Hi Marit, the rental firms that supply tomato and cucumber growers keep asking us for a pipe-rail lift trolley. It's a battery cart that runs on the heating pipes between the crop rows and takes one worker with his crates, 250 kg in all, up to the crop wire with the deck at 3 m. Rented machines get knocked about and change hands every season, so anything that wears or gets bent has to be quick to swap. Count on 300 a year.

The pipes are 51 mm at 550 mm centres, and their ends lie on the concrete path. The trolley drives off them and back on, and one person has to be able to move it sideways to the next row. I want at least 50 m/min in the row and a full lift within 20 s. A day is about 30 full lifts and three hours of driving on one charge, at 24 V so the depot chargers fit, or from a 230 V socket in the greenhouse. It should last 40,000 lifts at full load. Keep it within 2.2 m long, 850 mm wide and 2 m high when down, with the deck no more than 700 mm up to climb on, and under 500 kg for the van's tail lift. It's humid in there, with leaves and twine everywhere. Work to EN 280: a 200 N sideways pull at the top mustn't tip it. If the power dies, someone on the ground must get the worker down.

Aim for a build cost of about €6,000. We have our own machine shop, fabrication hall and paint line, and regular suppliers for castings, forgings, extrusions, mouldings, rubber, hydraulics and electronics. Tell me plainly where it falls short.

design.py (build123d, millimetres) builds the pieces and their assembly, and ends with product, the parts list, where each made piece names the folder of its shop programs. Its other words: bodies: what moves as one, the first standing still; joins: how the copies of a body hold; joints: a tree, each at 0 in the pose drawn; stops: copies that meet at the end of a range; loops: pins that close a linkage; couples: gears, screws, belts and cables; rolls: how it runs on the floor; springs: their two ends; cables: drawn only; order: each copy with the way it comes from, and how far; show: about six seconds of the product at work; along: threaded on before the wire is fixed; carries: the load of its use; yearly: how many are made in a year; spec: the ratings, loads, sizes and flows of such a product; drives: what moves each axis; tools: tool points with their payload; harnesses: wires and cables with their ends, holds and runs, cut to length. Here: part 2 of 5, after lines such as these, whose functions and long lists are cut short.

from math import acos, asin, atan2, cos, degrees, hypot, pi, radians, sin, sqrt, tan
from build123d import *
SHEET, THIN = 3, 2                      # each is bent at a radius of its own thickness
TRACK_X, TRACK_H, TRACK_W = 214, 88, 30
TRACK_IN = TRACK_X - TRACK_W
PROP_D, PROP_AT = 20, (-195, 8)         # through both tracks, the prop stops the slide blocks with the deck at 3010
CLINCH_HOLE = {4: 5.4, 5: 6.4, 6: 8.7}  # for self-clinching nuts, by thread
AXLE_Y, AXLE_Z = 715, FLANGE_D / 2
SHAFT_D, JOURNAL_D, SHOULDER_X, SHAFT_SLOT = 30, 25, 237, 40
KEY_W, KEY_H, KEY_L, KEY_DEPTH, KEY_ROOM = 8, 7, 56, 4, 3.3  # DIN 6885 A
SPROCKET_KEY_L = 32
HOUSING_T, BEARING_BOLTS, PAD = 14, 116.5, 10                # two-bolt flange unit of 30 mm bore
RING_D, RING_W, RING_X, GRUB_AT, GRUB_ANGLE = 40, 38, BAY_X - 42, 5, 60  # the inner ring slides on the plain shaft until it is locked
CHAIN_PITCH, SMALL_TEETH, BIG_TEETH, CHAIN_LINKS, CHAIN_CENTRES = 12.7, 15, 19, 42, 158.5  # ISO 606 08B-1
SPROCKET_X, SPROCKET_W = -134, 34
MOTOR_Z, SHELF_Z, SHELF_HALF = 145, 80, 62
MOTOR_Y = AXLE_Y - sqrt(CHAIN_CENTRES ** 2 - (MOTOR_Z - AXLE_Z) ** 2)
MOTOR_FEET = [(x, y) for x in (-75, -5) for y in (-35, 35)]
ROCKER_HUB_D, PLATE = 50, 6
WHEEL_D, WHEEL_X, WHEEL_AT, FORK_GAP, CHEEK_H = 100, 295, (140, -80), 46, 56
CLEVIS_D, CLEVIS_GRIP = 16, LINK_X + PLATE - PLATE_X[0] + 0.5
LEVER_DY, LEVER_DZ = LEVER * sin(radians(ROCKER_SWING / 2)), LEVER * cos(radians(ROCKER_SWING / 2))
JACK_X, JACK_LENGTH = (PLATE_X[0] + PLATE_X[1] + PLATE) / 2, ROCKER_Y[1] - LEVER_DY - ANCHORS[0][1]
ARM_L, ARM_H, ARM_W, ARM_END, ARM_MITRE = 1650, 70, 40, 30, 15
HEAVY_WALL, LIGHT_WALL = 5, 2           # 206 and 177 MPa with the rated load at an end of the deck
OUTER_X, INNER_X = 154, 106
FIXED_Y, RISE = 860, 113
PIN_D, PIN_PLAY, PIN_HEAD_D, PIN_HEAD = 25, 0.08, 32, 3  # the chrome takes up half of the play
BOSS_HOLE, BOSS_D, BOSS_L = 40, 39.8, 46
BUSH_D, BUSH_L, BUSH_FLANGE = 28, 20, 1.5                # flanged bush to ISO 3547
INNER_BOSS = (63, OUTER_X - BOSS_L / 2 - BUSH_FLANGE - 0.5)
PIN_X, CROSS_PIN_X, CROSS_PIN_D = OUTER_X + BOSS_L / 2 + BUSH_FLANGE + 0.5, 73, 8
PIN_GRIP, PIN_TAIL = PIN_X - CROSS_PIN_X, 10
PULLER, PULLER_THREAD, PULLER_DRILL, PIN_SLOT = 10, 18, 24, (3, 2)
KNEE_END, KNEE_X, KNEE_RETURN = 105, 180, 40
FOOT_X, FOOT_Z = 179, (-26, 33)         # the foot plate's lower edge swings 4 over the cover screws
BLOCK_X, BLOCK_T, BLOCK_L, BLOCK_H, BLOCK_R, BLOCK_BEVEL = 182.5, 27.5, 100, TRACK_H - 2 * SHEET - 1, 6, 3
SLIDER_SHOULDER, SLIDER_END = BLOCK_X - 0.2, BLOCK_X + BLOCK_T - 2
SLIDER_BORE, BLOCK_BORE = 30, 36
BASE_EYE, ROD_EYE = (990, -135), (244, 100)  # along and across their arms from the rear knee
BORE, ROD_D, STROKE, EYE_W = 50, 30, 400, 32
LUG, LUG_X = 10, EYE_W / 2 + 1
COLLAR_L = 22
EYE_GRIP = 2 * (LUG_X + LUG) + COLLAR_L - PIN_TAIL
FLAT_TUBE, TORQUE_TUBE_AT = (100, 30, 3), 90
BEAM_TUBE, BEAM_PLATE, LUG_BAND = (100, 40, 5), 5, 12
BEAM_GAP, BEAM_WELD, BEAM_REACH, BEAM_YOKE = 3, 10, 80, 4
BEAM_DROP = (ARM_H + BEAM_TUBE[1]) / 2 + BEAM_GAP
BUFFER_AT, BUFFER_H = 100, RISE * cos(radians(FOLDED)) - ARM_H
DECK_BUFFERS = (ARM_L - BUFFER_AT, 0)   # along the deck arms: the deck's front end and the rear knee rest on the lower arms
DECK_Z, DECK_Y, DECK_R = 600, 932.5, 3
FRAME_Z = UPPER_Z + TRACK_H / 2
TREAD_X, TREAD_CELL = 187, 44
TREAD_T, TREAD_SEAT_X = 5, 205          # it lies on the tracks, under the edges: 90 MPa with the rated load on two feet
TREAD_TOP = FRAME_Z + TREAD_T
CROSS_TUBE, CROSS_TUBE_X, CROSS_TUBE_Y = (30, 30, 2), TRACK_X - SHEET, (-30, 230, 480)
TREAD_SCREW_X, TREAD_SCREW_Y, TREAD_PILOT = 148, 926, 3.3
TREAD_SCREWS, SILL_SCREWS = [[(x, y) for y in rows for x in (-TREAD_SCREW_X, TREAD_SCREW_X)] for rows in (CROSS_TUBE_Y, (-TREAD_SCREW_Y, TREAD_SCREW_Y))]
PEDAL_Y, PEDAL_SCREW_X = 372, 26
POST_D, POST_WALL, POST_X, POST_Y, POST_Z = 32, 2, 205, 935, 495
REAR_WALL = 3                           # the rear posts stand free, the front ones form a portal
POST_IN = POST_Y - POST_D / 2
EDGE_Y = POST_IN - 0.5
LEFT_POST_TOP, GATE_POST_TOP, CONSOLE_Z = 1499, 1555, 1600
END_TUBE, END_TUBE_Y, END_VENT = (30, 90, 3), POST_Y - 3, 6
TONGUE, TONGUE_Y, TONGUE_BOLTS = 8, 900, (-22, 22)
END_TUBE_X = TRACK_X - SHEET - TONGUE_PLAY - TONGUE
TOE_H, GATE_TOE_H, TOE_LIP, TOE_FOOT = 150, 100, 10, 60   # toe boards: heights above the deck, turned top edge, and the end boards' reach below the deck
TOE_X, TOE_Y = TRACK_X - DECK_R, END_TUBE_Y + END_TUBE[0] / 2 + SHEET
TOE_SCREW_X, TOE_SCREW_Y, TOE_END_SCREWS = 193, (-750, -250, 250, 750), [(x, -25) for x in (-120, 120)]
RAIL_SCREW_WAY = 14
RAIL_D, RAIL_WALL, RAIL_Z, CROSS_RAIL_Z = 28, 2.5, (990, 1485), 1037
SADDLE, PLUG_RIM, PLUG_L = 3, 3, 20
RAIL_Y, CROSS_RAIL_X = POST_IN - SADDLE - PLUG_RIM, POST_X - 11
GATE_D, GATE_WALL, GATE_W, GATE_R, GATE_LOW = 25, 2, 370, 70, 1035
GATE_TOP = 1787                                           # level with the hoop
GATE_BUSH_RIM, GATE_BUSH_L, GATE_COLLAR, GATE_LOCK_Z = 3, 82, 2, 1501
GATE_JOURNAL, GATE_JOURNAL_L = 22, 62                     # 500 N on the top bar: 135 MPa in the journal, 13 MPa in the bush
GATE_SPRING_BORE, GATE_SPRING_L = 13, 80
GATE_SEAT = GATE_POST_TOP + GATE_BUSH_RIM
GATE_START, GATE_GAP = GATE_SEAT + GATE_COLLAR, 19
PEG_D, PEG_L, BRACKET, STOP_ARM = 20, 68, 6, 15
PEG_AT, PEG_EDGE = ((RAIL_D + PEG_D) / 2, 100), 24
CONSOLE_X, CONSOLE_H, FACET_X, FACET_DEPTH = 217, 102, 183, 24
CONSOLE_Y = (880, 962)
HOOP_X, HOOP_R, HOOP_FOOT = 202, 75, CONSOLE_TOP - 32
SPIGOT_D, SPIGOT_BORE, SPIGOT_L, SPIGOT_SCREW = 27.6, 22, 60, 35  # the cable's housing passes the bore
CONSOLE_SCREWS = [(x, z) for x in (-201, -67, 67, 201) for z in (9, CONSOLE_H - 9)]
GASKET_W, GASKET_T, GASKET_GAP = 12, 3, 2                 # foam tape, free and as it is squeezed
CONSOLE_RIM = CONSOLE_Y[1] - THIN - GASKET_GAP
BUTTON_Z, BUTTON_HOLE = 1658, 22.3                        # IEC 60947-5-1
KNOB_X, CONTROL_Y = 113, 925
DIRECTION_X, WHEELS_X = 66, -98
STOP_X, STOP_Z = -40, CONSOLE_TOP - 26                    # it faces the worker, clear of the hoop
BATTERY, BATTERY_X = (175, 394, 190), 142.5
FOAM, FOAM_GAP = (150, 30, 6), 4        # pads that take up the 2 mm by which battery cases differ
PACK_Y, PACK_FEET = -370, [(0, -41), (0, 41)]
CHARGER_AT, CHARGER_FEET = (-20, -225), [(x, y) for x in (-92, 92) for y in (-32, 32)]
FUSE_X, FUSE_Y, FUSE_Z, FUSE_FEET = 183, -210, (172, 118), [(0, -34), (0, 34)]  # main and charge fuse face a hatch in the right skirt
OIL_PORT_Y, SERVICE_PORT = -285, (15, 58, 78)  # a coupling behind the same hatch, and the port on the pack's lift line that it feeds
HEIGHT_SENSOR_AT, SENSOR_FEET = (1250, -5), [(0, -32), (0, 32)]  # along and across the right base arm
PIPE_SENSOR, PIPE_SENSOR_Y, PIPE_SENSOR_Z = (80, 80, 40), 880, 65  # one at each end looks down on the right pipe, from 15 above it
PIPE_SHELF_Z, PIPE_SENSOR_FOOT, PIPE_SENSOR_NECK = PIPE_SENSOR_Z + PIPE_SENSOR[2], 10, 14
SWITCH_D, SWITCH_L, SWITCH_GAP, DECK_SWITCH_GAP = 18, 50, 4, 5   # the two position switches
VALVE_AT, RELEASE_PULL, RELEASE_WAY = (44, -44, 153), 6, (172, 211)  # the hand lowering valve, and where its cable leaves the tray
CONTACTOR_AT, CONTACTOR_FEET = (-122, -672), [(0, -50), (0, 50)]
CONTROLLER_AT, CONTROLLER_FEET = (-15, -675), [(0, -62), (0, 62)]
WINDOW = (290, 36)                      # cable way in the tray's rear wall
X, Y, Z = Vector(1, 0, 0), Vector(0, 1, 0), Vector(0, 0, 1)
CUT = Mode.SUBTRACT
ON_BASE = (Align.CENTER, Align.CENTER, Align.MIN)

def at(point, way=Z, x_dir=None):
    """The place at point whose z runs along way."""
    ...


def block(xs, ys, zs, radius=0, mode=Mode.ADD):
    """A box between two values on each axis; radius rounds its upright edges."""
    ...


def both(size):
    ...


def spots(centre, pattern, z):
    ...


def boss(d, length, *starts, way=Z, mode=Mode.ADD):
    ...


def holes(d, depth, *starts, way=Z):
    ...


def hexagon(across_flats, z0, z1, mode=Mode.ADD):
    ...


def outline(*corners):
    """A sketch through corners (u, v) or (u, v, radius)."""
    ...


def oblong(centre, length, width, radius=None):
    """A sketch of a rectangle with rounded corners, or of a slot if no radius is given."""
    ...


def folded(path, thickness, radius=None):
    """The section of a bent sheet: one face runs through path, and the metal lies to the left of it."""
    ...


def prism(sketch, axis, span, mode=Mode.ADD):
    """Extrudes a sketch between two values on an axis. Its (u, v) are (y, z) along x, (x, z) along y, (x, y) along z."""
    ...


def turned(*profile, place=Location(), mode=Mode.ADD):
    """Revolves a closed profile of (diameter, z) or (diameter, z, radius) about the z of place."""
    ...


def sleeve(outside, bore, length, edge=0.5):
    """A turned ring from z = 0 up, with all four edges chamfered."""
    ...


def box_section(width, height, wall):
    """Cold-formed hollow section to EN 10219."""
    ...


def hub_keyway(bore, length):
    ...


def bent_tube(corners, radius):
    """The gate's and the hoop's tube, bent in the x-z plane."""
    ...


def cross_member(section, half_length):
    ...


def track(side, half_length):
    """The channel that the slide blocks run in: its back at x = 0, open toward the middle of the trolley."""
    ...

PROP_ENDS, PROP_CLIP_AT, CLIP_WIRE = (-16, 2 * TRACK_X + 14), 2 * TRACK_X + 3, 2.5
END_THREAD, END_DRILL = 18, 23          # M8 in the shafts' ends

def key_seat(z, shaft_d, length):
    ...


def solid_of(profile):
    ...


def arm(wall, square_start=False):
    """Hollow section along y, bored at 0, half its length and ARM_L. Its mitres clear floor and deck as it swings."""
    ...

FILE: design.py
def make_deck_arm():
    """From the rear knee to the deck pivot."""
    with BuildPart() as p:
        arm(HEAVY_WALL)
        holes(8, HEAVY_WALL, *[(0, y, -ARM_H / 2) for y in DECK_BUFFERS])
    return p.part


def make_sliding_arm():
    with BuildPart() as p:
        arm(LIGHT_WALL)
    return p.part


def make_knee_plate():
    """Wraps the base arms' ends behind the rear knee; its clipped corners clear the tracks."""
    sides, apron = [(KNEE_X, -SHEET), (KNEE_X, KNEE_RETURN)], [(153, -72, 3), (KNEE_X - 2 * SHEET - 2, -55)]
    with BuildPart() as p:
        prism(folded([(-x, y) for x, y in sides[::-1]] + sides, SHEET), "z", both(55))
        prism(outline(*apron, *[(-x, *rest) for x, *rest in apron[::-1]]), "y", (-SHEET, 0))
    return p.part


def make_foot_plate():
    """Closes the sliding ends of the lower arms."""
    with BuildPart() as p:
        prism(oblong((0, sum(FOOT_Z) / 2), 2 * FOOT_X, FOOT_Z[1] - FOOT_Z[0], 3), "y", (-SHEET, 0))
    return p.part


def make_sensor_pad():
    """Tapped seat of the height sensor on the right base arm"""
    with BuildPart() as p:
        block(both(12), both(40), (0, PLATE), radius=4)
        holes(4, PLATE, *spots((0, 0), SENSOR_FEET, 0))
    return p.part


def make_outer_boss():
    with BuildPart() as p:
        sleeve(BOSS_D, BUSH_D, BOSS_L)
    return p.part


def make_inner_boss():
    with BuildPart() as p:
        sleeve(BOSS_D, PIN_D, INNER_BOSS[1] - INNER_BOSS[0])
        holes(CROSS_PIN_D, BOSS_HOLE, (-BOSS_HOLE / 2, 0, CROSS_PIN_X - INNER_BOSS[0]), way=X)
    return p.part


def make_pin_collar():
    """Welded to a lug, it keeps a cylinder pin from turning"""
    with BuildPart() as p:
        sleeve(BOSS_D, PIN_D + 0.2, COLLAR_L)
        holes(CROSS_PIN_D, BOSS_HOLE, (-BOSS_HOLE / 2, 0, COLLAR_L - PIN_TAIL), way=X)
    return p.part


def make_knee_tube():
    with BuildPart() as p:
        sleeve(BOSS_D, PIN_D, 2 * INNER_BOSS[1])
        holes(CROSS_PIN_D, BOSS_HOLE, *[(-BOSS_HOLE / 2, 0, INNER_BOSS[1] + z) for z in both(CROSS_PIN_X)], way=X)
    return p.part


SLIDER_AXLE_END = [(BLOCK_BORE - 2.2, SLIDER_END), (BLOCK_BORE - 0.2, SLIDER_END - 1), (BLOCK_BORE - 0.2, SLIDER_SHOULDER),
                   (BOSS_HOLE - 1, SLIDER_SHOULDER), (BOSS_HOLE, SLIDER_SHOULDER - 0.5)]


def make_slider_axle():
    with BuildPart() as p:
        solid_of(SLIDER_AXLE_END + [(d, -z) for d, z in SLIDER_AXLE_END[::-1]])
        holes(SLIDER_BORE, 2 * SLIDER_END, (0, 0, -SLIDER_END))
    return p.part


def pin_profile(grip, d=PIN_D - PIN_PLAY):
    tip = grip + PIN_TAIL
    return [(PIN_HEAD_D - 1, -PIN_HEAD), (PIN_HEAD_D, 0.5 - PIN_HEAD), (PIN_HEAD_D, 0), (d, 0), (d, tip - 1), (d - 2, tip)]


def headed_pin(grip):
    """z = 0 lies under the head; a spring pin crosses it at grip."""
    with BuildPart() as p:
        solid_of(pin_profile(grip))
        holes(CROSS_PIN_D, PIN_D, (-PIN_D / 2, 0, grip), way=X)
    return p.part


def make_pivot_pin():
    """A puller screws into its head; the slot lies along the cross hole, and turns it into line."""
    with BuildPart() as p:
        add(headed_pin(PIN_GRIP))
        holes(PULLER, PULLER_THREAD, (0, 0, -PIN_HEAD))
        holes(8.5, PULLER_DRILL, (0, 0, -PIN_HEAD))
        block(both(PIN_HEAD_D), both(PIN_SLOT[0] / 2), (-PIN_HEAD, PIN_SLOT[1] - PIN_HEAD), mode=CUT)
    return p.part


def make_cylinder_pin():
    return headed_pin(EYE_GRIP)


def make_slide_block():
    with BuildPart() as p:
        block(both(BLOCK_L / 2), both(BLOCK_H / 2), (0, BLOCK_T), radius=BLOCK_R)
        chamfer(p.edges().group_by(Axis.Z)[-1], BLOCK_BEVEL)
        holes(BLOCK_BORE, BLOCK_T)
    return p.part


def make_cylinder_beam():
    return cross_member(BEAM_TUBE, OUTER_X + ARM_W / 2)


def beam_hanger(thickness, *foot):
    """Lies on a web of a base arm; origin on the arm's axis."""
    right = [*foot, (BEAM_REACH, -BEAM_WELD, 10), (BEAM_REACH, BEAM_WELD, 10)]
    prism(outline(*right, *[(-y, *rest) for y, *rest in right[::-1]]), "x", both(thickness / 2))


def make_beam_plate():
    """Closes an end of the cylinder beam and hangs it from the arm's outer web"""
    with BuildPart() as p:
        beam_hanger(BEAM_PLATE, (BEAM_TUBE[0] / 2 + 2, -BEAM_DROP - BEAM_TUBE[1] / 2 - 2, 10))
    return p.part


def make_beam_yoke():
    """Straddles the cylinder beam and hangs it from the arm's inner web"""
    width, height, wall = BEAM_TUBE
    with BuildPart() as p:
        beam_hanger(BEAM_YOKE, (width / 2 + 16, 2 * wall - BEAM_DROP - height / 2, 5))
        prism(oblong((0, -BEAM_DROP - height / 2), width + 0.4, 2 * height, 2 * wall), "x", both(BEAM_YOKE), CUT)
    return p.part


def make_torque_tube():
    """It lies flat, clear of the deck arms' cold-formed corners, and its ends are welded through to their webs"""
    return cross_member(BEAM_TUBE, INNER_X - ARM_W / 2)  # drawn without the bevels that the welder grinds


def make_base_lug():
    """Slid onto the cylinder beam and welded to all four of its walls; origin in the eye"""
    (width, height, wall), z = BEAM_TUBE, -BASE_EYE[1] - BEAM_DROP
    right = [(20, -30, 27), (width / 2 + LUG_BAND, z - height / 2, 30), (width / 2 + LUG_BAND, z + height / 2 + LUG_BAND, 2 * wall + LUG_BAND)]
    with BuildPart() as p:
        prism(outline(*right, *[(-y, *rest) for y, *rest in right[::-1]]), "x", both(LUG / 2))
        prism(oblong((0, z), width + 0.4, height + 0.4, 2 * wall), "x", both(LUG / 2), CUT)
        holes(PIN_D, LUG, (-LUG / 2, 0, 0), way=X)
    return p.part


def make_rod_lug():
    """Slid onto the torque tube and welded; origin in the eye"""
    (width, height, wall), y, z = BEAM_TUBE, TORQUE_TUBE_AT - ROD_EYE[0], -ROD_EYE[1]
    dy, dz = width / 2 + LUG_BAND, height / 2 + LUG_BAND
    with BuildPart() as p:
        prism(outline((y - dy, z - dz, 16), (y + dy, z - dz, 16), (30, -12, 28), (30, 30, 28), (-16, 30, 28), (y - dy, z + dz, 16)), "x", both(LUG / 2))
        prism(oblong((y, z), width + 0.4, height + 0.4, 2 * wall), "x", both(LUG / 2), CUT)
        holes(PIN_D, LUG, (-LUG / 2, 0, 0), way=X)
    return p.part


# ================================================================ platform

def deck_track(side):
    with BuildPart() as p:
        track(side, END_TUBE_Y - END_TUBE[0] / 2)
        holes(9, SHEET, *[(0, y, z) for y in both(TONGUE_Y) for z in TONGUE_BOLTS], way=-side * X)
    return p.part


def make_right_deck_track():
    return deck_track(1)


def make_left_deck_track():
    return deck_track(-1)


def make_cross_tube():
    """Its ends are notched under the tracks' top flanges, and welded to flange and web"""
    top, notch = CROSS_TUBE[1] / 2, CROSS_TUBE[1] / 2 - SHEET
    right = [(TRACK_IN, top), (TRACK_IN, notch), (CROSS_TUBE_X - SHEET, notch), (CROSS_TUBE_X, notch - SHEET), (CROSS_TUBE_X, top)]
    with BuildPart() as p:
        prism(box_section(*CROSS_TUBE), "x", both(CROSS_TUBE_X))
        for side in (-1, 1):
            prism(outline(*[(side * x, z) for x, z in right]), "y", both(CROSS_TUBE[0]), CUT)
        holes(TREAD_PILOT, CROSS_TUBE[2], *[(x, 0, CROSS_TUBE[1] / 2) for x in both(TREAD_SCREW_X)], way=-Z)
    return p.part


def deck_edge(side):
    """Aluminium angle over a track's back, at x = 0, and over the edge of the tread plate; z = 0 on the track's axis."""
    top = TRACK_H / 2 + TREAD_T + THIN
    with BuildPart() as p:
        prism(folded([(side * THIN, -TRACK_H / 2), (side * THIN, top), (side * (TREAD_X - TRACK_X), top)][::side], THIN, DECK_R), "y", both(EDGE_Y))
        holes(9, THIN, *[(0, y, z) for y in both(TONGUE_Y) for z in TONGUE_BOLTS], way=side * X)
        holes(4.5, THIN, *[(side * (TOE_SCREW_X - TRACK_X), y, top - THIN) for y in TOE_SCREW_Y])
        holes(PIN_HEAD_D + 4, THIN, (0, FIXED_Y, 0), way=side * X)
    return p.part


def make_right_deck_edge():
    return deck_edge(1)


def make_left_deck_edge():
    return deck_edge(-1)


def make_toe_board():
    """Stands on a deck edge, drawn for the right side: its outer face at x = 0, and its foot on z = 0"""
    top = DECK_Z + TOE_H - TREAD_TOP - THIN
    with BuildPart() as p:
        prism(folded([(TREAD_X - TOE_X, 0), (0, 0), (0, top), (-TOE_LIP, top)], THIN), "y", both(EDGE_Y))
        holes(4.5, THIN, *[(TOE_SCREW_X - TOE_X, y, 0) for y in TOE_SCREW_Y])
    return p.part


def end_toe_board(height):
    """Lies on an end beam's outer face, at y = 0, with z = 0 level with the deck"""
    prism(folded([(TOE_LIP - THIN, height), (-THIN, height), (-THIN, -TOE_FOOT)], THIN), "x", both(POST_X - POST_D / 2 - 1))
    holes(4.5, THIN, *[(x, -THIN, z) for x, z in TOE_END_SCREWS], way=Y)


def make_gate_toe_board():
    with BuildPart() as p:
        end_toe_board(GATE_TOE_H)
    return p.part


def make_console_toe_board():
    with BuildPart() as p:
        end_toe_board(TOE_H)
    return p.part


def post(top, wall):
    """Tube from z = 0 up. The rails' screws pass the -y wall and bear inside the +y wall."""
    boss(POST_D, top - POST_Z)
    holes(POST_D - 2 * wall, top - POST_Z)
    holes(RAIL_SCREW_WAY, POST_D / 2, *[(0, 0, z - POST_Z) for z in RAIL_Z], way=-Y)
    holes(9, POST_D / 2, *[(0, 0, z - POST_Z) for z in RAIL_Z], way=Y)


def make_capped_post():
    with BuildPart() as p:
        post(LEFT_POST_TOP, REAR_WALL)
    return p.part


def make_gate_post():
    with BuildPart() as p:
        post(GATE_POST_TOP, REAR_WALL)
        holes(4, POST_D / 2, (0, 0, GATE_LOCK_Z - POST_Z), way=-X)
    return p.part


def make_console_post():
    with BuildPart() as p:
        post(CONSOLE_Z, POST_WALL)
        holes(5.5, POST_D / 2, (0, 0, CONSOLE_Z - SPIGOT_SCREW - POST_Z), way=-Y)
    return p.part


def make_end_beam():
    """The apron between two posts: its outer face at y = 0, looking toward -y, and its top at z = 0."""
    web = POST_X - sqrt((POST_D / 2) ** 2 - (END_TUBE_Y + END_TUBE[0] / 2 - POST_Y) ** 2)
    foot, lip = POST_Z - DECK_Z, POST_Z - DECK_Z - 11
    with BuildPart() as p:
        prism(folded([(17, 0), (0, 0), (0, -20)], SHEET), "x", both(POST_X - POST_D / 2))
        right = [(145, lip, 20), (173, foot, 20), (web, foot), (web, -9)]
        prism(outline(*right, *[(-x, *rest) for x, *rest in right[::-1]]), "y", (0, SHEET))
        holes(4, SHEET, *[(x, 0, z) for x, z in TOE_END_SCREWS], way=Y)
    return p.part


def make_end_tube():
    """Coped to the posts and welded all round; its inner wall, which carries the hangers, runs on to the tongues"""
    height = END_TUBE[1]
    with BuildPart() as p:
        prism(box_section(*END_TUBE), "x", both(END_TUBE_X))
        holes(POST_D, height, *[(x, END_TUBE_Y - POST_Y, -height / 2) for x in both(POST_X)])
        holes(4, END_TUBE[2], *[(x, END_TUBE_Y - TREAD_SCREW_Y, height / 2) for x in both(TREAD_SCREW_X)], way=-Z)
        holes(END_VENT, END_TUBE[2], (0, 0, -height / 2))
        holes(4.5, END_TUBE[2], *[(x, -END_TUBE[0] / 2, DECK_Z + z - FRAME_Z + height / 2) for x, z in TOE_END_SCREWS], way=Y)
    return p.part


def make_tongue():
    """Welded to a post and screwed inside a deck track"""
    with BuildPart() as p:
        prism(outline((-18, -36, 6), (POST_IN - TONGUE_Y, -36), (POST_IN - TONGUE_Y, 36), (-18, 36, 6)), "x", both(TONGUE / 2))
        holes(8, TONGUE, *[(-TONGUE / 2, 0, z) for z in TONGUE_BOLTS], way=X)
    return p.part


def make_side_rail():
    with BuildPart() as p:
        boss(RAIL_D, 2 * RAIL_Y, (0, -RAIL_Y, 0), way=Y)
        holes(RAIL_D - 2 * RAIL_WALL, 2 * RAIL_Y, (0, -RAIL_Y, 0), way=Y)
    return p.part


PLUG_D = RAIL_D - 2 * RAIL_WALL - 0.2
PLUG_PROFILE = [(RAIL_D, 0), (RAIL_D, PLUG_RIM), (PLUG_D, PLUG_RIM), (PLUG_D, PLUG_L - 1), (PLUG_D - 2, PLUG_L)]


def make_rail_plug():
    with BuildPart() as p:
        solid_of(PLUG_PROFILE)
        holes(8, PLUG_L)  # M8
    return p.part


def make_cross_rail():
    """Coped to the front posts."""
    with BuildPart() as p:
        boss(RAIL_D, 2 * CROSS_RAIL_X, (-CROSS_RAIL_X, 0, 0), way=X)
        holes(RAIL_D - 2 * POST_WALL, 2 * CROSS_RAIL_X, (-CROSS_RAIL_X, 0, 0), way=X)
        holes(POST_D, POST_D, *[(x, 0, -POST_D / 2) for x in both(POST_X)])
    return p.part


GATE_PATH = [(0, 0), (0, GATE_TOP - GATE_START), (-GATE_W, GATE_TOP - GATE_START), (-GATE_W, GATE_LOW - GATE_START), (-GATE_GAP, GATE_LOW - GATE_START)]
HOOP_PATH = [(HOOP_X, 0), (HOOP_X, GATE_TOP - HOOP_FOOT), (-HOOP_X, GATE_TOP - HOOP_FOOT), (-HOOP_X, 0)]


def make_gate():
    return bent_tube(GATE_PATH, GATE_R)


def make_hoop():
    return bent_tube(HOOP_PATH, HOOP_R)


PEG_CORNERS = [(PEG_AT[0] + i * PEG_EDGE, PEG_AT[1] + j * PEG_EDGE, 15) for i, j in ((1, -1), (1, 1), (-1, 1))]


def make_gate_bracket():
    """Lies on the gate's lower leg and reaches over the knee rail; origin on the post's axis."""
    with BuildPart() as p:
        prism(outline((-82, -10, 3), (-20, -10, 3), (-20, 16, 12), (10, 24, 12), *PEG_CORNERS, (-82, 10, 3)), "z", (0, BRACKET))
        holes(9, BRACKET, (*PEG_AT, 0))
    return p.part


def make_stop_arm():
    """Welded under the bracket and to the gate's leg; the peg stands in its reamed socket"""
    with BuildPart() as p:
        prism(outline((-76, GATE_D / 2), (-30, GATE_D / 2), *PEG_CORNERS), "z", (-STOP_ARM, 0))
        holes(PEG_D, STOP_ARM, (*PEG_AT, -STOP_ARM))
    return p.part


PEG_PROFILE = [(PEG_D - 2, -PEG_L), (PEG_D, 1 - PEG_L), (PEG_D, -STOP_ARM - 1), (PEG_D - 0.06, -STOP_ARM - 0.5), (PEG_D - 0.06, -0.5), (PEG_D - 1, 0)]


def make_stop_peg():
    """Meets the knee rail, so that the gate can't swing outward"""
    with BuildPart() as p:
        solid_of(PEG_PROFILE)
        holes(8, END_THREAD, way=-Z)
        holes(6.8, END_DRILL, way=-Z)
    return p.part


GATE_PLUG_D, GATE_GROOVE_D = GATE_D - 2 * GATE_WALL - 0.2, 15.6
GATE_GROOVE = [GATE_LOCK_Z - GATE_SEAT + z for z in both(2.5)]
GATE_SPIGOT_LOWER = [(GATE_JOURNAL - 1.2, -GATE_JOURNAL_L), (GATE_JOURNAL - 0.2, 0.5 - GATE_JOURNAL_L), (GATE_JOURNAL - 0.2, 0), (GATE_D, 0)]
GATE_SPIGOT_UPPER = [(GATE_D, GATE_COLLAR), (GATE_PLUG_D, GATE_COLLAR), (GATE_PLUG_D, 29), (GATE_PLUG_D - 2, 30)]
GATE_LEG_AT, GATE_LEG_HOLE, GATE_LEGS = 5.1, 2.5, (5, 10)  # where the torsion spring's legs sit, and their lengths below and above
GATE_FLOOR = GATE_BUSH_RIM - GATE_JOURNAL_L - 0.5         # of the bush, from the post's top


def make_gate_spigot():
    """Its collar rests on the bush at z = 0; the closing spring stands in its bore, and the lock screw runs in its groove"""
    low, high = GATE_GROOVE
    with BuildPart() as p:
        solid_of(GATE_SPIGOT_LOWER + GATE_SPIGOT_UPPER)
        turned((GATE_GROOVE_D, low), (GATE_D, low), (GATE_D, high), (GATE_GROOVE_D, high), mode=CUT)
        holes(GATE_SPRING_BORE, GATE_SPRING_L, (0, 0, -GATE_JOURNAL_L))
        holes(GATE_LEG_HOLE, GATE_SPIGOT_UPPER[-1][1], (GATE_LEG_AT, 0, 0))
    return p.part


GATE_BUSH_D = POST_D - 2 * REAR_WALL - 0.4
GATE_BUSH_PROFILE = [(GATE_BUSH_D - 2, -GATE_BUSH_L), (GATE_BUSH_D, 1 - GATE_BUSH_L), (GATE_BUSH_D, 0), (POST_D, 0), (POST_D, GATE_BUSH_RIM)]


def make_gate_bush():
    """Cup in the top of the gate post; its rim lies on z = 0, and the head of the top rail's screw keys its foot."""
    with BuildPart() as p:
        turned((0, -GATE_BUSH_L), *GATE_BUSH_PROFILE, (GATE_JOURNAL + 1, GATE_BUSH_RIM), (GATE_JOURNAL, GATE_BUSH_RIM - 0.5),
               (GATE_JOURNAL, GATE_FLOOR), (0, GATE_FLOOR))
        holes(4.5, POST_D / 2, (0, 0, GATE_LOCK_Z - GATE_POST_TOP), way=-X)
        holes(RAIL_SCREW_WAY, POST_D, (0, -POST_D / 2, RAIL_Z[1] - GATE_POST_TOP), way=Y)
        holes(GATE_LEG_HOLE, GATE_BUSH_L + GATE_FLOOR, (GATE_LEG_AT, 0, -GATE_BUSH_L))
    return p.part


# The right half of the console's plan, from the middle between the posts.
CONSOLE_PLAN = [(x, y - POST_Y) for x, y in ((FACET_X, CONSOLE_Y[0]), (CONSOLE_X, CONSOLE_Y[0] + FACET_DEPTH), (CONSOLE_X, CONSOLE_RIM))]


def facet(side):
    """A lift button's place, in the middle of an angled corner of the console."""
    start, end = [Vector(side * x, y, BUTTON_Z - CONSOLE_Z) for x, y in CONSOLE_PLAN[:2]][::side]
    return at((start + end) / 2, (end - start).cross(Z).normalized(), end - start)


def make_console():
    """Rear face, angled corners and sides in one strip; origin under the floor, midway between the posts."""
    with BuildPart() as p:
        prism(folded([(-x, y) for x, y in CONSOLE_PLAN[::-1]] + CONSOLE_PLAN, THIN), "z", (THIN, CONSOLE_H - THIN))
        with Locations(facet(1), facet(-1)):
            Hole(BUTTON_HOLE / 2, THIN)
        holes(BUTTON_HOLE, THIN, (STOP_X, CONSOLE_Y[0] - POST_Y, STOP_Z - CONSOLE_Z), way=Y)
    return p.part


def console_plate(overhang):
    *corners, (x, y) = CONSOLE_PLAN
    right = [*[(*corner, 2 * THIN) for corner in corners], (x, y + overhang)]
    prism(outline(*right, *[(-x, *rest) for x, *rest in right[::-1]]), "z", (0, THIN))


def make_console_top():
    """Its front edge drips clear of the cover."""
    row = CONTROL_Y - POST_Y
    with BuildPart() as p:
        console_plate(GASKET_GAP + THIN + 3)
        holes(GATE_D + 0.4, THIN, *[(x, 0, 0) for x in both(HOOP_X)])
        holes(BUTTON_HOLE, THIN, *[(x, row, 0) for x in (DIRECTION_X, WHEELS_X)])
        holes(10.3, THIN, (KNOB_X, row, 0))
    return p.part


def make_console_floor():
    with BuildPart() as p:
        console_plate(0)
        for x in both(POST_X):  # the console breathes through the posts
            prism(oblong((x, 0), SPIGOT_BORE - 3, SPIGOT_BORE + 1), "z", (0, THIN), CUT)
    return p.part


def make_console_frame():
    """Welded into the console's open front, it seats the cover's gasket"""
    with BuildPart() as p:
        block(both(CONSOLE_X - THIN), (-THIN, 0), (THIN, CONSOLE_H - THIN))
        prism(oblong((0, CONSOLE_H / 2), 2 * CONSOLE_X - 40, CONSOLE_H - 32, 6), "y", (-THIN, 0), CUT)
        holes(CLINCH_HOLE[4], THIN, *[(x, 0, z) for x, z in CONSOLE_SCREWS], way=-Y)
    return p.part


def make_console_cover():
    with BuildPart() as p:
        prism(oblong((0, CONSOLE_H / 2), 2 * CONSOLE_X - 2, CONSOLE_H - 2 * THIN - 1, 2), "y", (-THIN, 0))
        holes(4.5, THIN, *[(x, 0, z) for x, z in CONSOLE_SCREWS], way=-Y)
    return p.part


def make_console_spigot():
    """Plugs into a front post; the cables come up through it"""
    with BuildPart() as p:
        sleeve(SPIGOT_D, SPIGOT_BORE, SPIGOT_L)
        holes(5, SPIGOT_D / 2, (0, 0, SPIGOT_L - SPIGOT_SCREW), way=Y)
    return p.part


# ================================================================ standard parts

# Head diameter (or width across flats), head height and key size by thread.
HEADS = {"ISO4762": {4: (7, 4, 3), 8: (13, 8, 6), 10: (16, 10, 8)},
         "ISO7380": {3: (5.7, 1.65, 2), 4: (7.6, 2.2, 2.5), 5: (9.5, 2.75, 3), 6: (10.5, 3.3, 4), 8: (14, 4.4, 5)},
         "ISO4017": {8: (13, 5.3, 0), 12: (18, 7.5, 0)}}

GLANDS = {12: (15, 22, 5), 16: (19, 25, 7.6), 20: (24, 28, 10), 25: (29, 29, 12)}  # across flats, height, bore


def make_screw(standard, d, length):
    across, height, key = HEADS[standard][d]
    with BuildPart() as p:
        solid_of([(d - 1, -length), (d, 0.5 - length), (d, 0)])
        if standard == "ISO4017":
            hexagon(across, 0, height)
        elif standard == "ISO4762":
            boss(across, height)
        else:
            solid_of([(across, 0), (across, 0.15 * height), (0.8 * across, 0.65 * height), (0.45 * across, height)])
        if key:
            hexagon(key, 0.4 * height, height, CUT)
    return p.part


def make_set_screw(d, length):
    with BuildPart() as p:
        boss(d, length, way=-Z)
        hexagon(d / 2, -d / 2, 0, CUT)
    return p.part


def make_nut(d, across_flats, height, collar=0):
    with BuildPart() as p:
        hexagon(across_flats, 0, height)
        if collar:
            boss(0.9 * across_flats, height + collar)
        holes(d, height + collar)
    return p.part


def make_clinch_nut(d):
    """Its body stands on the back of the sheet, at z = 0."""
    body, height = {4: (7.9, 2), 5: (8.7, 2), 6: (11, 4)}[d]
    with BuildPart() as p:
        turned((d, -0.9), (CLINCH_HOLE[d], -0.9), (CLINCH_HOLE[d], 0), (body, 0), (body, height), (d, height))
    return p.part


def make_earth_stud():
    with BuildPart() as p:
        boss(6, 16)
    return p.part


def make_tapping_screw():
    with BuildPart() as p:
        solid_of([(0.8, -13), (4.2, -9.6), (4.2, 0), (8, 0), (8, 2), (5.2, 3.5)])
        for x, y in ((2, 0.5), (0.5, 2)):
            block(both(x), both(y), (1.5, 3.5), mode=CUT)
    return p.part


def make_ring(outside, bore, length):
    with BuildPart() as p:
        boss(outside, length)
        holes(bore, length)
    return p.part


def make_key(length):
    """Lies as in its seat: length along z, its underside at x = 0."""
    with BuildPart() as p:
        prism(oblong((0, 0), KEY_W, length), "x", (0, KEY_H))
    return p.part


def make_clip():
    with BuildPart() as p:
        boss(23, 1.3)
        holes(12, 1.3)
        prism(outline((0, -5), (5, -5), (12, -7), (12, 7), (5, 5), (0, 5)), "z", (0, 1.3), CUT)
    return p.part


def make_bush():
    tight = BUSH_D + 0.07
    with BuildPart() as p:
        turned((PIN_D, -BUSH_L), (BUSH_D - 1, -BUSH_L), (tight, 1 - BUSH_L), (tight, 0), (35, 0), (35, BUSH_FLANGE), (PIN_D, BUSH_FLANGE))
    return p.part


def make_buffer():
    with BuildPart() as p:
        solid_of([(8, -10), (8, 0), (30, 0), (24, BUFFER_H, 3)])
    return p.part


def make_gland(thread):
    flats, height, bore = GLANDS[thread]
    with BuildPart() as p:
        solid_of([(thread, -8), (thread, 6), (flats + 1, 6), (flats + 1, height, 4)])
        hexagon(flats, 0, 3.5)
        holes(bore, height + 8, (0, 0, -8))
    return p.part


def make_grommet(hole, slit=0, bore=12):
    """Sits in a sheet that lies from z = 0 down; a slit one is wrapped round a hose or cable that is already there."""
    with BuildPart() as p:
        turned((bore, 3), (hole + 6, 3, 1.5), (hole + 6, 0), (hole, 0), (hole, -SHEET), (hole + 3, -SHEET), (hole + 3, -SHEET - 3, 1.5), (bore, -SHEET - 3))
        if slit:
            block((0, hole), both(slit / 2), (-SHEET - 3, 3), mode=CUT)
    return p.part


def make_gasket(length, width, screws):
    """Foam tape laid as a frame on a cover at z = 0, drawn before it is squeezed"""
    with BuildPart() as p:
        block(both(length / 2), both(width / 2), (-GASKET_T, 0))
        block(both(length / 2 - GASKET_W), both(width / 2 - GASKET_W), (-GASKET_T, 0), mode=CUT)
        holes(4.5, GASKET_T, *spots((0, 0), screws, -GASKET_T))
    return p.part


def make_battery_pad():
    """Stuck on at z = 0, and drawn before it is squeezed"""
    with BuildPart() as p:
        Box(*FOAM, align=ON_BASE)
    return p.part


def make_prop_clip():
    """Its straight leg passes the bar along x, and its bowed leg springs over it"""
    hug = (PROP_D + CLIP_WIRE) / 2 - 0.2
    waist = X.rotate(Axis.Z, 50) * hug
    with BuildPart() as p:
        with BuildLine() as centre:
            Line((-17, 0), (24, 0))
            ThreePointArc((24, 0), (31, 7), (24, 14))
            Spline((24, 14), (14, 7.5), waist, tangents=(-X, Z.cross(waist)))
            bow = CenterArc((0, 0), hug, 50, 80)
            JernArc(bow @ 1, bow % 1, 6, -70)
        with BuildSketch(Plane.YZ.offset(-17)):
            Circle(CLIP_WIRE / 2)
        sweep(path=centre.line)
    return p.part


def make_edge_trim():
    length, width = WINDOW
    with BuildPart() as p:
        prism(oblong((0, 0), length, width), "y", (0, SHEET))
        for lip in ((-1.5, 0), (SHEET, SHEET + 1.5)):
            prism(oblong((0, 0), length + 6, width + 6), "y", lip)
        prism(oblong((0, 0), length - 4, width - 4), "y", (-2, SHEET + 2), CUT)
    return p.part


def make_saddle():
    """Seats a rail's end on a post, whose axis runs along x below z = 0."""
    with BuildPart() as p:
        boss(RAIL_D, SADDLE + 7, (0, 0, -7))
        holes(POST_D, 2 * POST_D, (-POST_D, 0, -POST_D / 2), way=X)
        holes(8.5, SADDLE + 7, (0, 0, -7))
    return p.part


def make_gate_shoe():
    """Saddle plug in the end of the gate's lower leg: it rides on the post, which keeps it in."""
    with BuildPart() as p:
        shank = GATE_D - 2 * GATE_WALL + 0.08  # barbed ribs of 22, drawn as they sit
        solid_of([(shank - 2, -20), (shank, -18), (shank, 0), (GATE_D, 0), (GATE_D, 8)])
        holes(POST_D + 0.6, 2 * POST_D, (0, -POST_D, GATE_GAP), way=Y)
    return p.part


PLUG_GRIP = 0.3                         # a side, by which a rubber plug is larger than its tube


def make_post_cap(wall, bore=0):
    shank = POST_D - 2 * (wall - PLUG_GRIP)
    with BuildPart() as p:
        turned((bore, -6), (shank - 2, -6), (shank, -5), (shank, 0), (POST_D, 0), (POST_D, 5, 4), (bore, 5))
        if bore:  # slit, to go round the cables
            block((0, POST_D), both(0.15), (-6, 5), mode=CUT)
    return p.part


def make_tube_plug(width, height, wall):
    """Closes a hollow section that ends at z = 0"""
    with BuildPart() as p:
        block(both(width / 2), both(height / 2), (0, 3), radius=2 * wall)
        block(both(width / 2 - wall + PLUG_GRIP), both(height / 2 - wall + PLUG_GRIP), (-8, 0), radius=wall + PLUG_GRIP)
        block(both(width / 2 - wall - 3), both(height / 2 - wall - 3), (-8, 0), radius=2, mode=CUT)
    return p.part


def make_tread_plate():
    """Rolled five-bar pattern: groups of five ribs, laid crosswise like basketwork."""
    step, places = TREAD_CELL / sqrt(2), []
    for i in range(-6, 7):
        for j in range(-30 + i % 2, 31, 2):
            angle = 45 if i % 2 else -45
            for k in range(-2, 3):
                x, y = i * step - 7.5 * k * sin(radians(angle)), j * step + 7.5 * k * cos(radians(angle))
                under_pedal = abs(x) < 52 and abs(y - PEDAL_Y) < 42
                if abs(x) < TREAD_X - 14 and abs(y) < DECK_Y - 14 and not under_pedal and all(hypot(x - u, y - v) > 24 for u, v in TREAD_SCREWS + SILL_SCREWS):
                    places.append(Location((x, y, TREAD_T), angle))
    with BuildPart() as rib:
        loft([outline((-20, 0), (0, -3.4), (20, 0), (0, 3.4)).face(), Vertex(0, 0, 0.85)], ruled=True)  # flat flanks
    with BuildPart() as plate:
        block(both(TREAD_X), both(DECK_Y), (0, TREAD_T))
        block(both(TREAD_SEAT_X), both(EDGE_Y), (0, TREAD_T))
        holes(4.5, TREAD_T, *[(x, y, 0) for x, y in TREAD_SCREWS + SILL_SCREWS], *[(x, PEDAL_Y, 0) for x in both(PEDAL_SCREW_X)])
        holes(14, TREAD_T, (0, PEDAL_Y, 0))
        holes(4, TREAD_T, *[(x, y, 0) for x in both(TOE_SCREW_X) for y in TOE_SCREW_Y])
    foot, *skin = rib.faces().sort_by(Axis.Z)
    *sides, top = plate.faces().sort_by(Axis.Z)
    top = Face(top.outer_wire(), [*top.inner_wires(), *[place * foot.outer_wire() for place in places]])
    return Solid(Shell([top, *sides, *[place * face for place in places for face in skin]]))


# ================================================================ bought units: drive and hydraulics

def make_bearing_housing():
    with BuildPart() as p:
        prism(outline((-71, -11, 8), (0, -45, 38), (71, -11, 8), (71, 11, 8), (0, 45, 38), (-71, 11, 8)), "z", (0, HOUSING_T))
        solid_of([(78, 0), (73, 32.5, 3)])
        holes(RING_D + 0.1, 33)
        turned((43, 30.5), (55, 30.5), (55, 33), (43, 33), mode=CUT)  # lip seal
        holes(11.5, HOUSING_T, *[(x, 0, 0) for x in both(BEARING_BOLTS / 2)])
    return p.part


GRUB_WAYS = [X.rotate(Axis.Z, angle) for angle in both(GRUB_ANGLE)]


def make_inner_ring():
    with BuildPart() as p:
        boss(RING_D, RING_W)
        holes(SHAFT_D, RING_W)
        for way in GRUB_WAYS:
            with Locations(at(Z * GRUB_AT, way, Z)):
                Cylinder(3, RING_D, align=ON_BASE, mode=CUT)
    return p.part


def pitch_radius(teeth):
    return CHAIN_PITCH / 2 / sin(pi / teeth)


CHAIN_SLOPE = degrees(atan2(AXLE_Z - MOTOR_Z, AXLE_Y - MOTOR_Y))
CHAIN_WRAP = degrees(acos((pitch_radius(SMALL_TEETH) - pitch_radius(BIG_TEETH)) / CHAIN_CENTRES))  # half of it, on the big sprocket
CHAIN_SPAN = (CHAIN_LINKS - (BIG_TEETH * CHAIN_WRAP + SMALL_TEETH * (180 - CHAIN_WRAP)) / 180) / 2  # links in each free run


def sprocket(teeth, bore, hub_d, first_gap):
    radius = pitch_radius(teeth)
    with BuildPart() as p:
        with BuildSketch():
            Circle(radius + 3.5)
            with PolarLocations(radius, teeth, first_gap):
                add(outline((-4.4, -3.1, 4.3), (5, -6.5), (5, 6.5), (-4.4, 3.1, 4.3)), mode=CUT)
        extrude(amount=7.2)
        boss(hub_d, SPROCKET_W)
        holes(bore, SPROCKET_W)
        hub_keyway(bore, SPROCKET_W)
        holes(6, hub_d, (0, 0, SPROCKET_W - 10), way=X)
    return p.part


def make_motor_sprocket():
    return sprocket(SMALL_TEETH, JOURNAL_D, 45, CHAIN_SLOPE + CHAIN_WRAP)


def make_axle_sprocket():
    return sprocket(BIG_TEETH, SHAFT_D, 54, CHAIN_SLOPE + CHAIN_WRAP + CHAIN_SPAN * 360 / BIG_TEETH)


def chain_rollers():
    """The rollers' centres, clockwise from where the upper run leaves the motor's sprocket at the origin."""
    def small(angle):
        return X.rotate(Axis.Z, angle) * pitch_radius(SMALL_TEETH)

    def big(angle):
        return X.rotate(Axis.Z, CHAIN_SLOPE) * CHAIN_CENTRES + X.rotate(Axis.Z, angle) * pitch_radius(BIG_TEETH)

    upper, lower, round_big = CHAIN_SLOPE + CHAIN_WRAP, CHAIN_SLOPE - CHAIN_WRAP, BIG_TEETH * CHAIN_WRAP / 180
    for k in range(CHAIN_LINKS):
        if k < CHAIN_SPAN:
            yield small(upper) + (big(upper) - small(upper)) * (k / CHAIN_SPAN)
        elif (k := k - CHAIN_SPAN) < round_big:
            yield big(upper - k * 360 / BIG_TEETH)
        elif (k := k - round_big) < CHAIN_SPAN:
            yield big(lower) + (small(lower) - big(lower)) * (k / CHAIN_SPAN)
        else:
            yield small(lower - (k - CHAIN_SPAN) * 360 / SMALL_TEETH)


def make_chain():
    rollers = list(chain_rollers())
    with BuildPart() as p:
        for first, levels in ((0, (-1.8, 7.5)), (1, (-3.4, 9.1))):  # inner and outer plates
            with BuildSketch(*[Plane.XY.offset(z) for z in levels]):
                for a, b in list(zip(rollers, rollers[1:] + rollers[:1]))[first::2]:
                    with Locations(Location((a + b) / 2, degrees(atan2((b - a).Y, (b - a).X)))):
                        SlotCenterToCenter(CHAIN_PITCH, 11)
            extrude(amount=1.5)
        boss(8.5, 11.2, *[r - Z * 2 for r in rollers])
    return p.part


def make_gearmotor():
    """Stands on z = 0: foot, gearbox, motor, brake and terminal box."""
    axis = MOTOR_Z - SHELF_Z
    with BuildPart() as p:
        block((-90, 10), both(48), (0, 16), radius=6)
        prism(oblong((0, axis - 2), 96, 100, 18), "x", (-92, 0))
        boss(100, 135, (0, 0, axis), way=X)
        boss(86, 40, (135, 0, axis), way=X)
        block((50, 100), both(22), (axis + 40, axis + 76), radius=5)
        holes(JOURNAL_D + 0.1, 32, (-92, 0, axis), way=X)
        holes(8, 15, *spots((0, 0), MOTOR_FEET, 0))
    return p.part


def make_gearmotor_shaft():
    with BuildPart() as p:
        solid_of([(JOURNAL_D - 1, -1), (JOURNAL_D, -0.5), (JOURNAL_D, 70)])
        key_seat(SPROCKET_W / 2, JOURNAL_D, SPROCKET_KEY_L)
    return p.part


def make_wheel():
    with BuildPart() as p:
        half = [(20.1, 22.5), (36, 22.5), (38, 8), (68, 8), (72, 20), (WHEEL_D, 20, 5)]
        turned(*half, *[(d, -z, *r) for d, z, *r in half[::-1]])
    return p.part


def make_return_spring():
    """Pulls with 280 N as fitted and 620 N with the wheels down; its coils are drawn as a sleeve"""
    with BuildPart() as p:
        turned((20, 12), (28, 12), (28, JACK_LENGTH - 12), (20, JACK_LENGTH - 12))
        for z, bar in ((0.65, (11, 16)), (JACK_LENGTH - 0.65, (JACK_LENGTH - 16, JACK_LENGTH - 11))):
            block(both(2), both(12), bar)
            boss(25, 4, (-2, 0, z), way=X)
            holes(17, 4, (-2, 0, z), way=X)
    return p.part


def eye(z, outside, bore, width):
    boss(outside, width, (-width / 2, 0, z), way=X)
    holes(bore, width, (-width / 2, 0, z), way=X)


PISTON_AT, PISTON_L, PORT_Y = 140, 40, 84


def make_lift_barrel():
    """Base eye at the origin, honed tube, gland with wiper, and the hose-burst valve on the port."""
    mouth = PISTON_AT + PISTON_L + STROKE
    with BuildPart() as p:
        solid_of([(30, 15), (30, 88), (BORE + 10, 102), (BORE + 10, mouth), (BORE + 15, mouth), (BORE + 15, mouth + 40), (40, mouth + 42), (38, mouth + 46)])
        eye(0, 50, BUSH_D, EYE_W)
        block(both(15), (20, PORT_Y + 12), (PISTON_AT - 30, PISTON_AT), radius=3)
        holes(BORE, PISTON_L + STROKE, (0, 0, PISTON_AT))
        holes(ROD_D + 0.1, 46, (0, 0, mouth))
        holes(20, 20, (0, 0, PISTON_AT - 20))
        holes(6, PORT_Y + 4, (0, 0, PISTON_AT - 12), way=Y)
        holes(6, 20, (0, PORT_Y, PISTON_AT - 30))  # G1/4 port
    return p.part


def make_lift_rod():
    with BuildPart() as p:
        solid_of([(BORE - 0.1, PISTON_AT), (BORE - 0.1, PISTON_AT + 12), (BORE - 10, PISTON_AT + 12), (BORE - 10, PISTON_AT + 22),
                  (BORE - 0.1, PISTON_AT + 22), (BORE - 0.1, PISTON_AT + PISTON_L), (ROD_D, PISTON_AT + PISTON_L), (ROD_D, CYLINDER_L - 15)])
        eye(CYLINDER_L, 50, BUSH_D, EYE_W)
    return p.part


def make_transfer_barrel():
    with BuildPart() as p:
        solid_of([(24, 9), (24, 24), (50, 26), (50, 166), (46, 168)])
        eye(0, 32, CLEVIS_D, FORK_GAP - 2)
        block(both(11), (18, 56), (32, 54), radius=3)
        holes(40, 30 + 2 * LEVER_DY, (0, 0, 55))
        holes(22.1, 80, (0, 0, 90))
        holes(12, 16, (0, 0, 39))
        holes(6, 48, (0, 0, 43), way=Y)
        holes(6, 12, (0, 45, 32))  # G1/4 port with throttle
    return p.part


def make_transfer_rod():
    with BuildPart() as p:
        solid_of([(39.9, 55), (39.9, 85), (22, 85), (22, JACK_LENGTH - 9)])
        eye(JACK_LENGTH, 32, CLEVIS_D, FORK_GAP - 2)
    return p.part


TANK_SPIGOT = [(0, 0), (100, 0), (100, 7), (104, 7), (104, 12), (0, 12)]
PACK_STUDS = [(-122, 0, 162), (-70, 0, 150)]  # plus on the start relay, minus on the motor


def make_power_pack():
    """Manifold with three seat valves, hand lowering valve, relief valve and three G1/4 ports; motor with start relay and two M8 studs."""
    with BuildPart() as p:
        block(both(30), both(58), (0, 135), radius=3)
        boss(34, 42, *[(6, y, 135) for y in (-38, 0, 38)])
        boss(14, 52, *[(6, y, 135) for y in (-38, 0, 38)])
        block((-30, -14), (-58, -20), (135, 184), radius=3)
        boss(22, 24, (0, 58, 45), way=Y)
        boss(19, 8, *[(x, 58, 110) for x in both(15)], SERVICE_PORT, way=Y)
        holes(8, 16, *spots((0, 0), PACK_FEET, 0))
        turned(*TANK_SPIGOT, place=at((30, 0, 72), X))
        turned((0, 0), (114, 0), (114, 145, 10), (0, 145), place=at((-30, 0, 72), -X))
        block((-146, -98), both(24), (120, 162), radius=8)
        boss(20, 30, (-70, 0, 120))
        boss(8, 14, *PACK_STUDS)
        block((24, 41), (-57, -31), (129, 166), radius=2)
        turned((5.2, 32), (16, 32), (18, 30), (18, -3), (0, -3), (0, 0), (10.1, 0), (10.1, 6 + RELEASE_PULL), (5.2, 6 + RELEASE_PULL), place=at(VALVE_AT, X))
    return p.part


def make_lowering_spool():
    """Pulled off its seat against its own spring, it lets the lift cylinder's oil through the throttle to the tank."""
    with BuildPart() as p:
        boss(10, 6)
    return p.part


def make_oil_port():
    """Its hexagon bears on the wall at z = 0. With the cap off, a hand pump's hose screws on and opens its check valve."""
    with BuildPart() as p:
        hexagon(19, 0, 6)
        solid_of([(11, -22), (11, -14), (16, -14), (16, 12), (20, 12), (20, 34, 2)])
    return p.part


def make_oil_tank():
    with BuildPart() as p:
        prism(oblong((0, 72), 144, 134, 22), "x", (42, 178))
        boss(112, 12, (30, 0, 72), way=X)
        turned(*TANK_SPIGOT, place=at((30, 0, 72), X), mode=CUT)
        boss(36, 14, (70, 35, 138))
        prism(oblong((0, 72), 138, 128, 19), "x", (45, 175), CUT)
        prism(oblong((0, 72), 62, 70, 12), "x", (44, 105))  # gear pump
        boss(14, 30, (85, 0, 20))
        boss(50, 12, (85, 0, 12))                           # strainer
    return p.part


# ================================================================ bought units: electrics

TERMINAL_X, TERMINAL_Y, TERMINAL_Z = 55, 20 - BATTERY[1] / 2, BATTERY[2] - 22
FUSE_H, FUSE_STUDS, CONTACTOR_H, CONTACTOR_STUDS = 20, [(0, -18), (0, 18)], 54, [(0, -22), (0, 22)]
ISOLATOR_STUDS, BREAKER_STUDS = [(x, 0, -42) for x in (-13, 13)], [(x, 0, -42) for x in (-10, 10)]
CONTROLLER_TERMINALS, TERMINAL_H = [(-22, -42), (-22, 44), (-4, -42)], 34  # battery plus, battery minus and the board's minus


def make_battery():
    width, length, height = BATTERY
    with BuildPart() as p:
        block(both(width / 2), both(length / 2), (0, height), radius=6)
        chamfer(p.edges().filter_by(Plane.XY), 3)
        block(both(width), (-length / 2, TERMINAL_Y + 22), (TERMINAL_Z - 4, height), mode=CUT)
        boss(18, 4, *[(x, TERMINAL_Y, TERMINAL_Z - 4) for x in both(TERMINAL_X)])
        boss(8, 16, *[(x, TERMINAL_Y, TERMINAL_Z) for x in both(TERMINAL_X)])
    return p.part


def make_charger():
    with BuildPart() as p:
        block(both(100), both(45), (0, 4), radius=4)
        block(both(84), both(45), (0, 50), radius=4)
        for y in range(-40, 41, 10):
            block(both(78), (y - 1, y + 1), (50, 62))
        holes(5.5, 4, *spots((0, 0), CHARGER_FEET, 0))
    return p.part


def footed_case(width, length, height, feet):
    """A case on a base with two screw holes, which stands on z = 0."""
    block(both(width / 2), both(feet[1][1] + 6), (0, 4), radius=3)
    block(both(width / 2), both(length / 2), (0, height), radius=3)
    holes(4.5, 4, *spots((0, 0), feet, 0))


def make_fuse_holder():
    with BuildPart() as p:
        footed_case(26, 56, FUSE_H, FUSE_FEET)
        block(both(7), both(7), (FUSE_H, FUSE_H + 7))
        boss(6, 14, *spots((0, 0), FUSE_STUDS, FUSE_H))
    return p.part


def make_contactor():
    with BuildPart() as p:
        footed_case(48, 80, CONTACTOR_H, CONTACTOR_FEET)
        boss(8, 16, *spots((0, 0), CONTACTOR_STUDS, CONTACTOR_H))
    return p.part


def make_motor_controller():
    with BuildPart() as p:
        footed_case(70, 110, 26, CONTROLLER_FEET)
        block((-5, 35), (-30, -12), (26, 56), radius=2)  # screw terminals of motor and brake, and the signal socket
        for x, y in CONTROLLER_TERMINALS:
            block((x - 6, x + 6), (y - 7, y + 7), (26, TERMINAL_H), radius=1)
    return p.part


def make_isolator():
    with BuildPart() as p:
        prism(oblong((0, 0), 68, 50), "z", (0, 4))
        solid_of([(44, -42), (44, 10), (30, 13), (26, 18)])
        boss(8, 15, *ISOLATOR_STUDS, way=-Z)
        holes(4.5, 4, (-29, 0, 0), (29, 0, 0))
        holes(12, 14, (0, 0, 4))
        block(both(9), both(2), (4, 8), mode=CUT)  # bayonet
    return p.part


def make_isolator_key():
    with BuildPart() as p:
        boss(12, 20, (0, 0, 4))
        block(both(9), both(2), (4, 8))
        prism(oblong((0, 27), 42, 14, 5), "x", both(3.5))
    return p.part


def gauge_window(mode):
    block(both(14), both(5), (5, 6.5), mode=mode)
    block(both(16), both(7), (4, 5), mode=mode)


def make_gauge():
    with BuildPart() as p:
        block(both(30), both(15), (0, 4), radius=3)
        block(both(18), both(12), (-34, 6))
        gauge_window(CUT)
        holes(4.5, 4, (-25, 0, 0), (25, 0, 0))
    return p.part


def make_gauge_lens():
    with BuildPart() as p:
        gauge_window(Mode.ADD)
    return p.part


def make_charge_socket():
    with BuildPart() as p:
        block(both(27), both(27), (0, 4), radius=5)
        solid_of([(30, -32), (30, 4), (44, 4), (44, 10)])
        block((-32, -24), both(8), (3, 15), radius=2)  # hinge of the cap
        holes(4.5, 4, (-22, 22, 0), (22, -22, 0))
    return p.part


def make_socket_cap():
    with BuildPart() as p:
        solid_of([(48, 10), (48, 17, 2)])
    return p.part


def make_angle_sensor(hole):
    with BuildPart() as p:
        block(both(12), both(38), (0, 8), radius=4)
        block(both(12), both(24), (0, 24), radius=4)
        holes(hole, 8, *spots((0, 0), SENSOR_FEET, 0))
    return p.part


def make_pipe_sensor():
    """Its back lies at z = 0, with the M12 socket above it"""
    width, length, height = PIPE_SENSOR
    with BuildPart() as p:
        block(both(width / 2), both(length / 2), (-height, 0), radius=6)
        boss(12, PIPE_SENSOR_NECK)
        holes(5.5, height, *spots((0, 0), SENSOR_FEET, -height))
        holes(10.5, height - PIPE_SENSOR_FOOT, *spots((0, 0), SENSOR_FEET, -height))
    return p.part


def make_position_switch():
    """Its sensing face lies at z = 0"""
    with BuildPart() as p:
        boss(SWITCH_D, SWITCH_L, way=-Z)
    return p.part


def make_breaker():
    """Stands behind the panel, whose face lies at z = 0"""
    with BuildPart() as p:
        block(both(18), both(10), (BREAKER_STUDS[0][2], -THIN), radius=2)
        solid_of([(12, -THIN), (12, 9), (8, 9), (8, 15, 2)])
        boss(5, 10, *BREAKER_STUDS, way=-Z)
    return p.part


def make_ground_switch():
    """Raises and lowers the deck from the floor for as long as its key, which the fitter keeps, is turned"""
    with BuildPart() as p:
        block(both(15), both(9), (-30, -THIN), radius=2)
        solid_of([(12, -THIN), (12, 10), (9, 11)])
        block(both(0.8), both(3), (3, 11), mode=CUT)
    return p.part
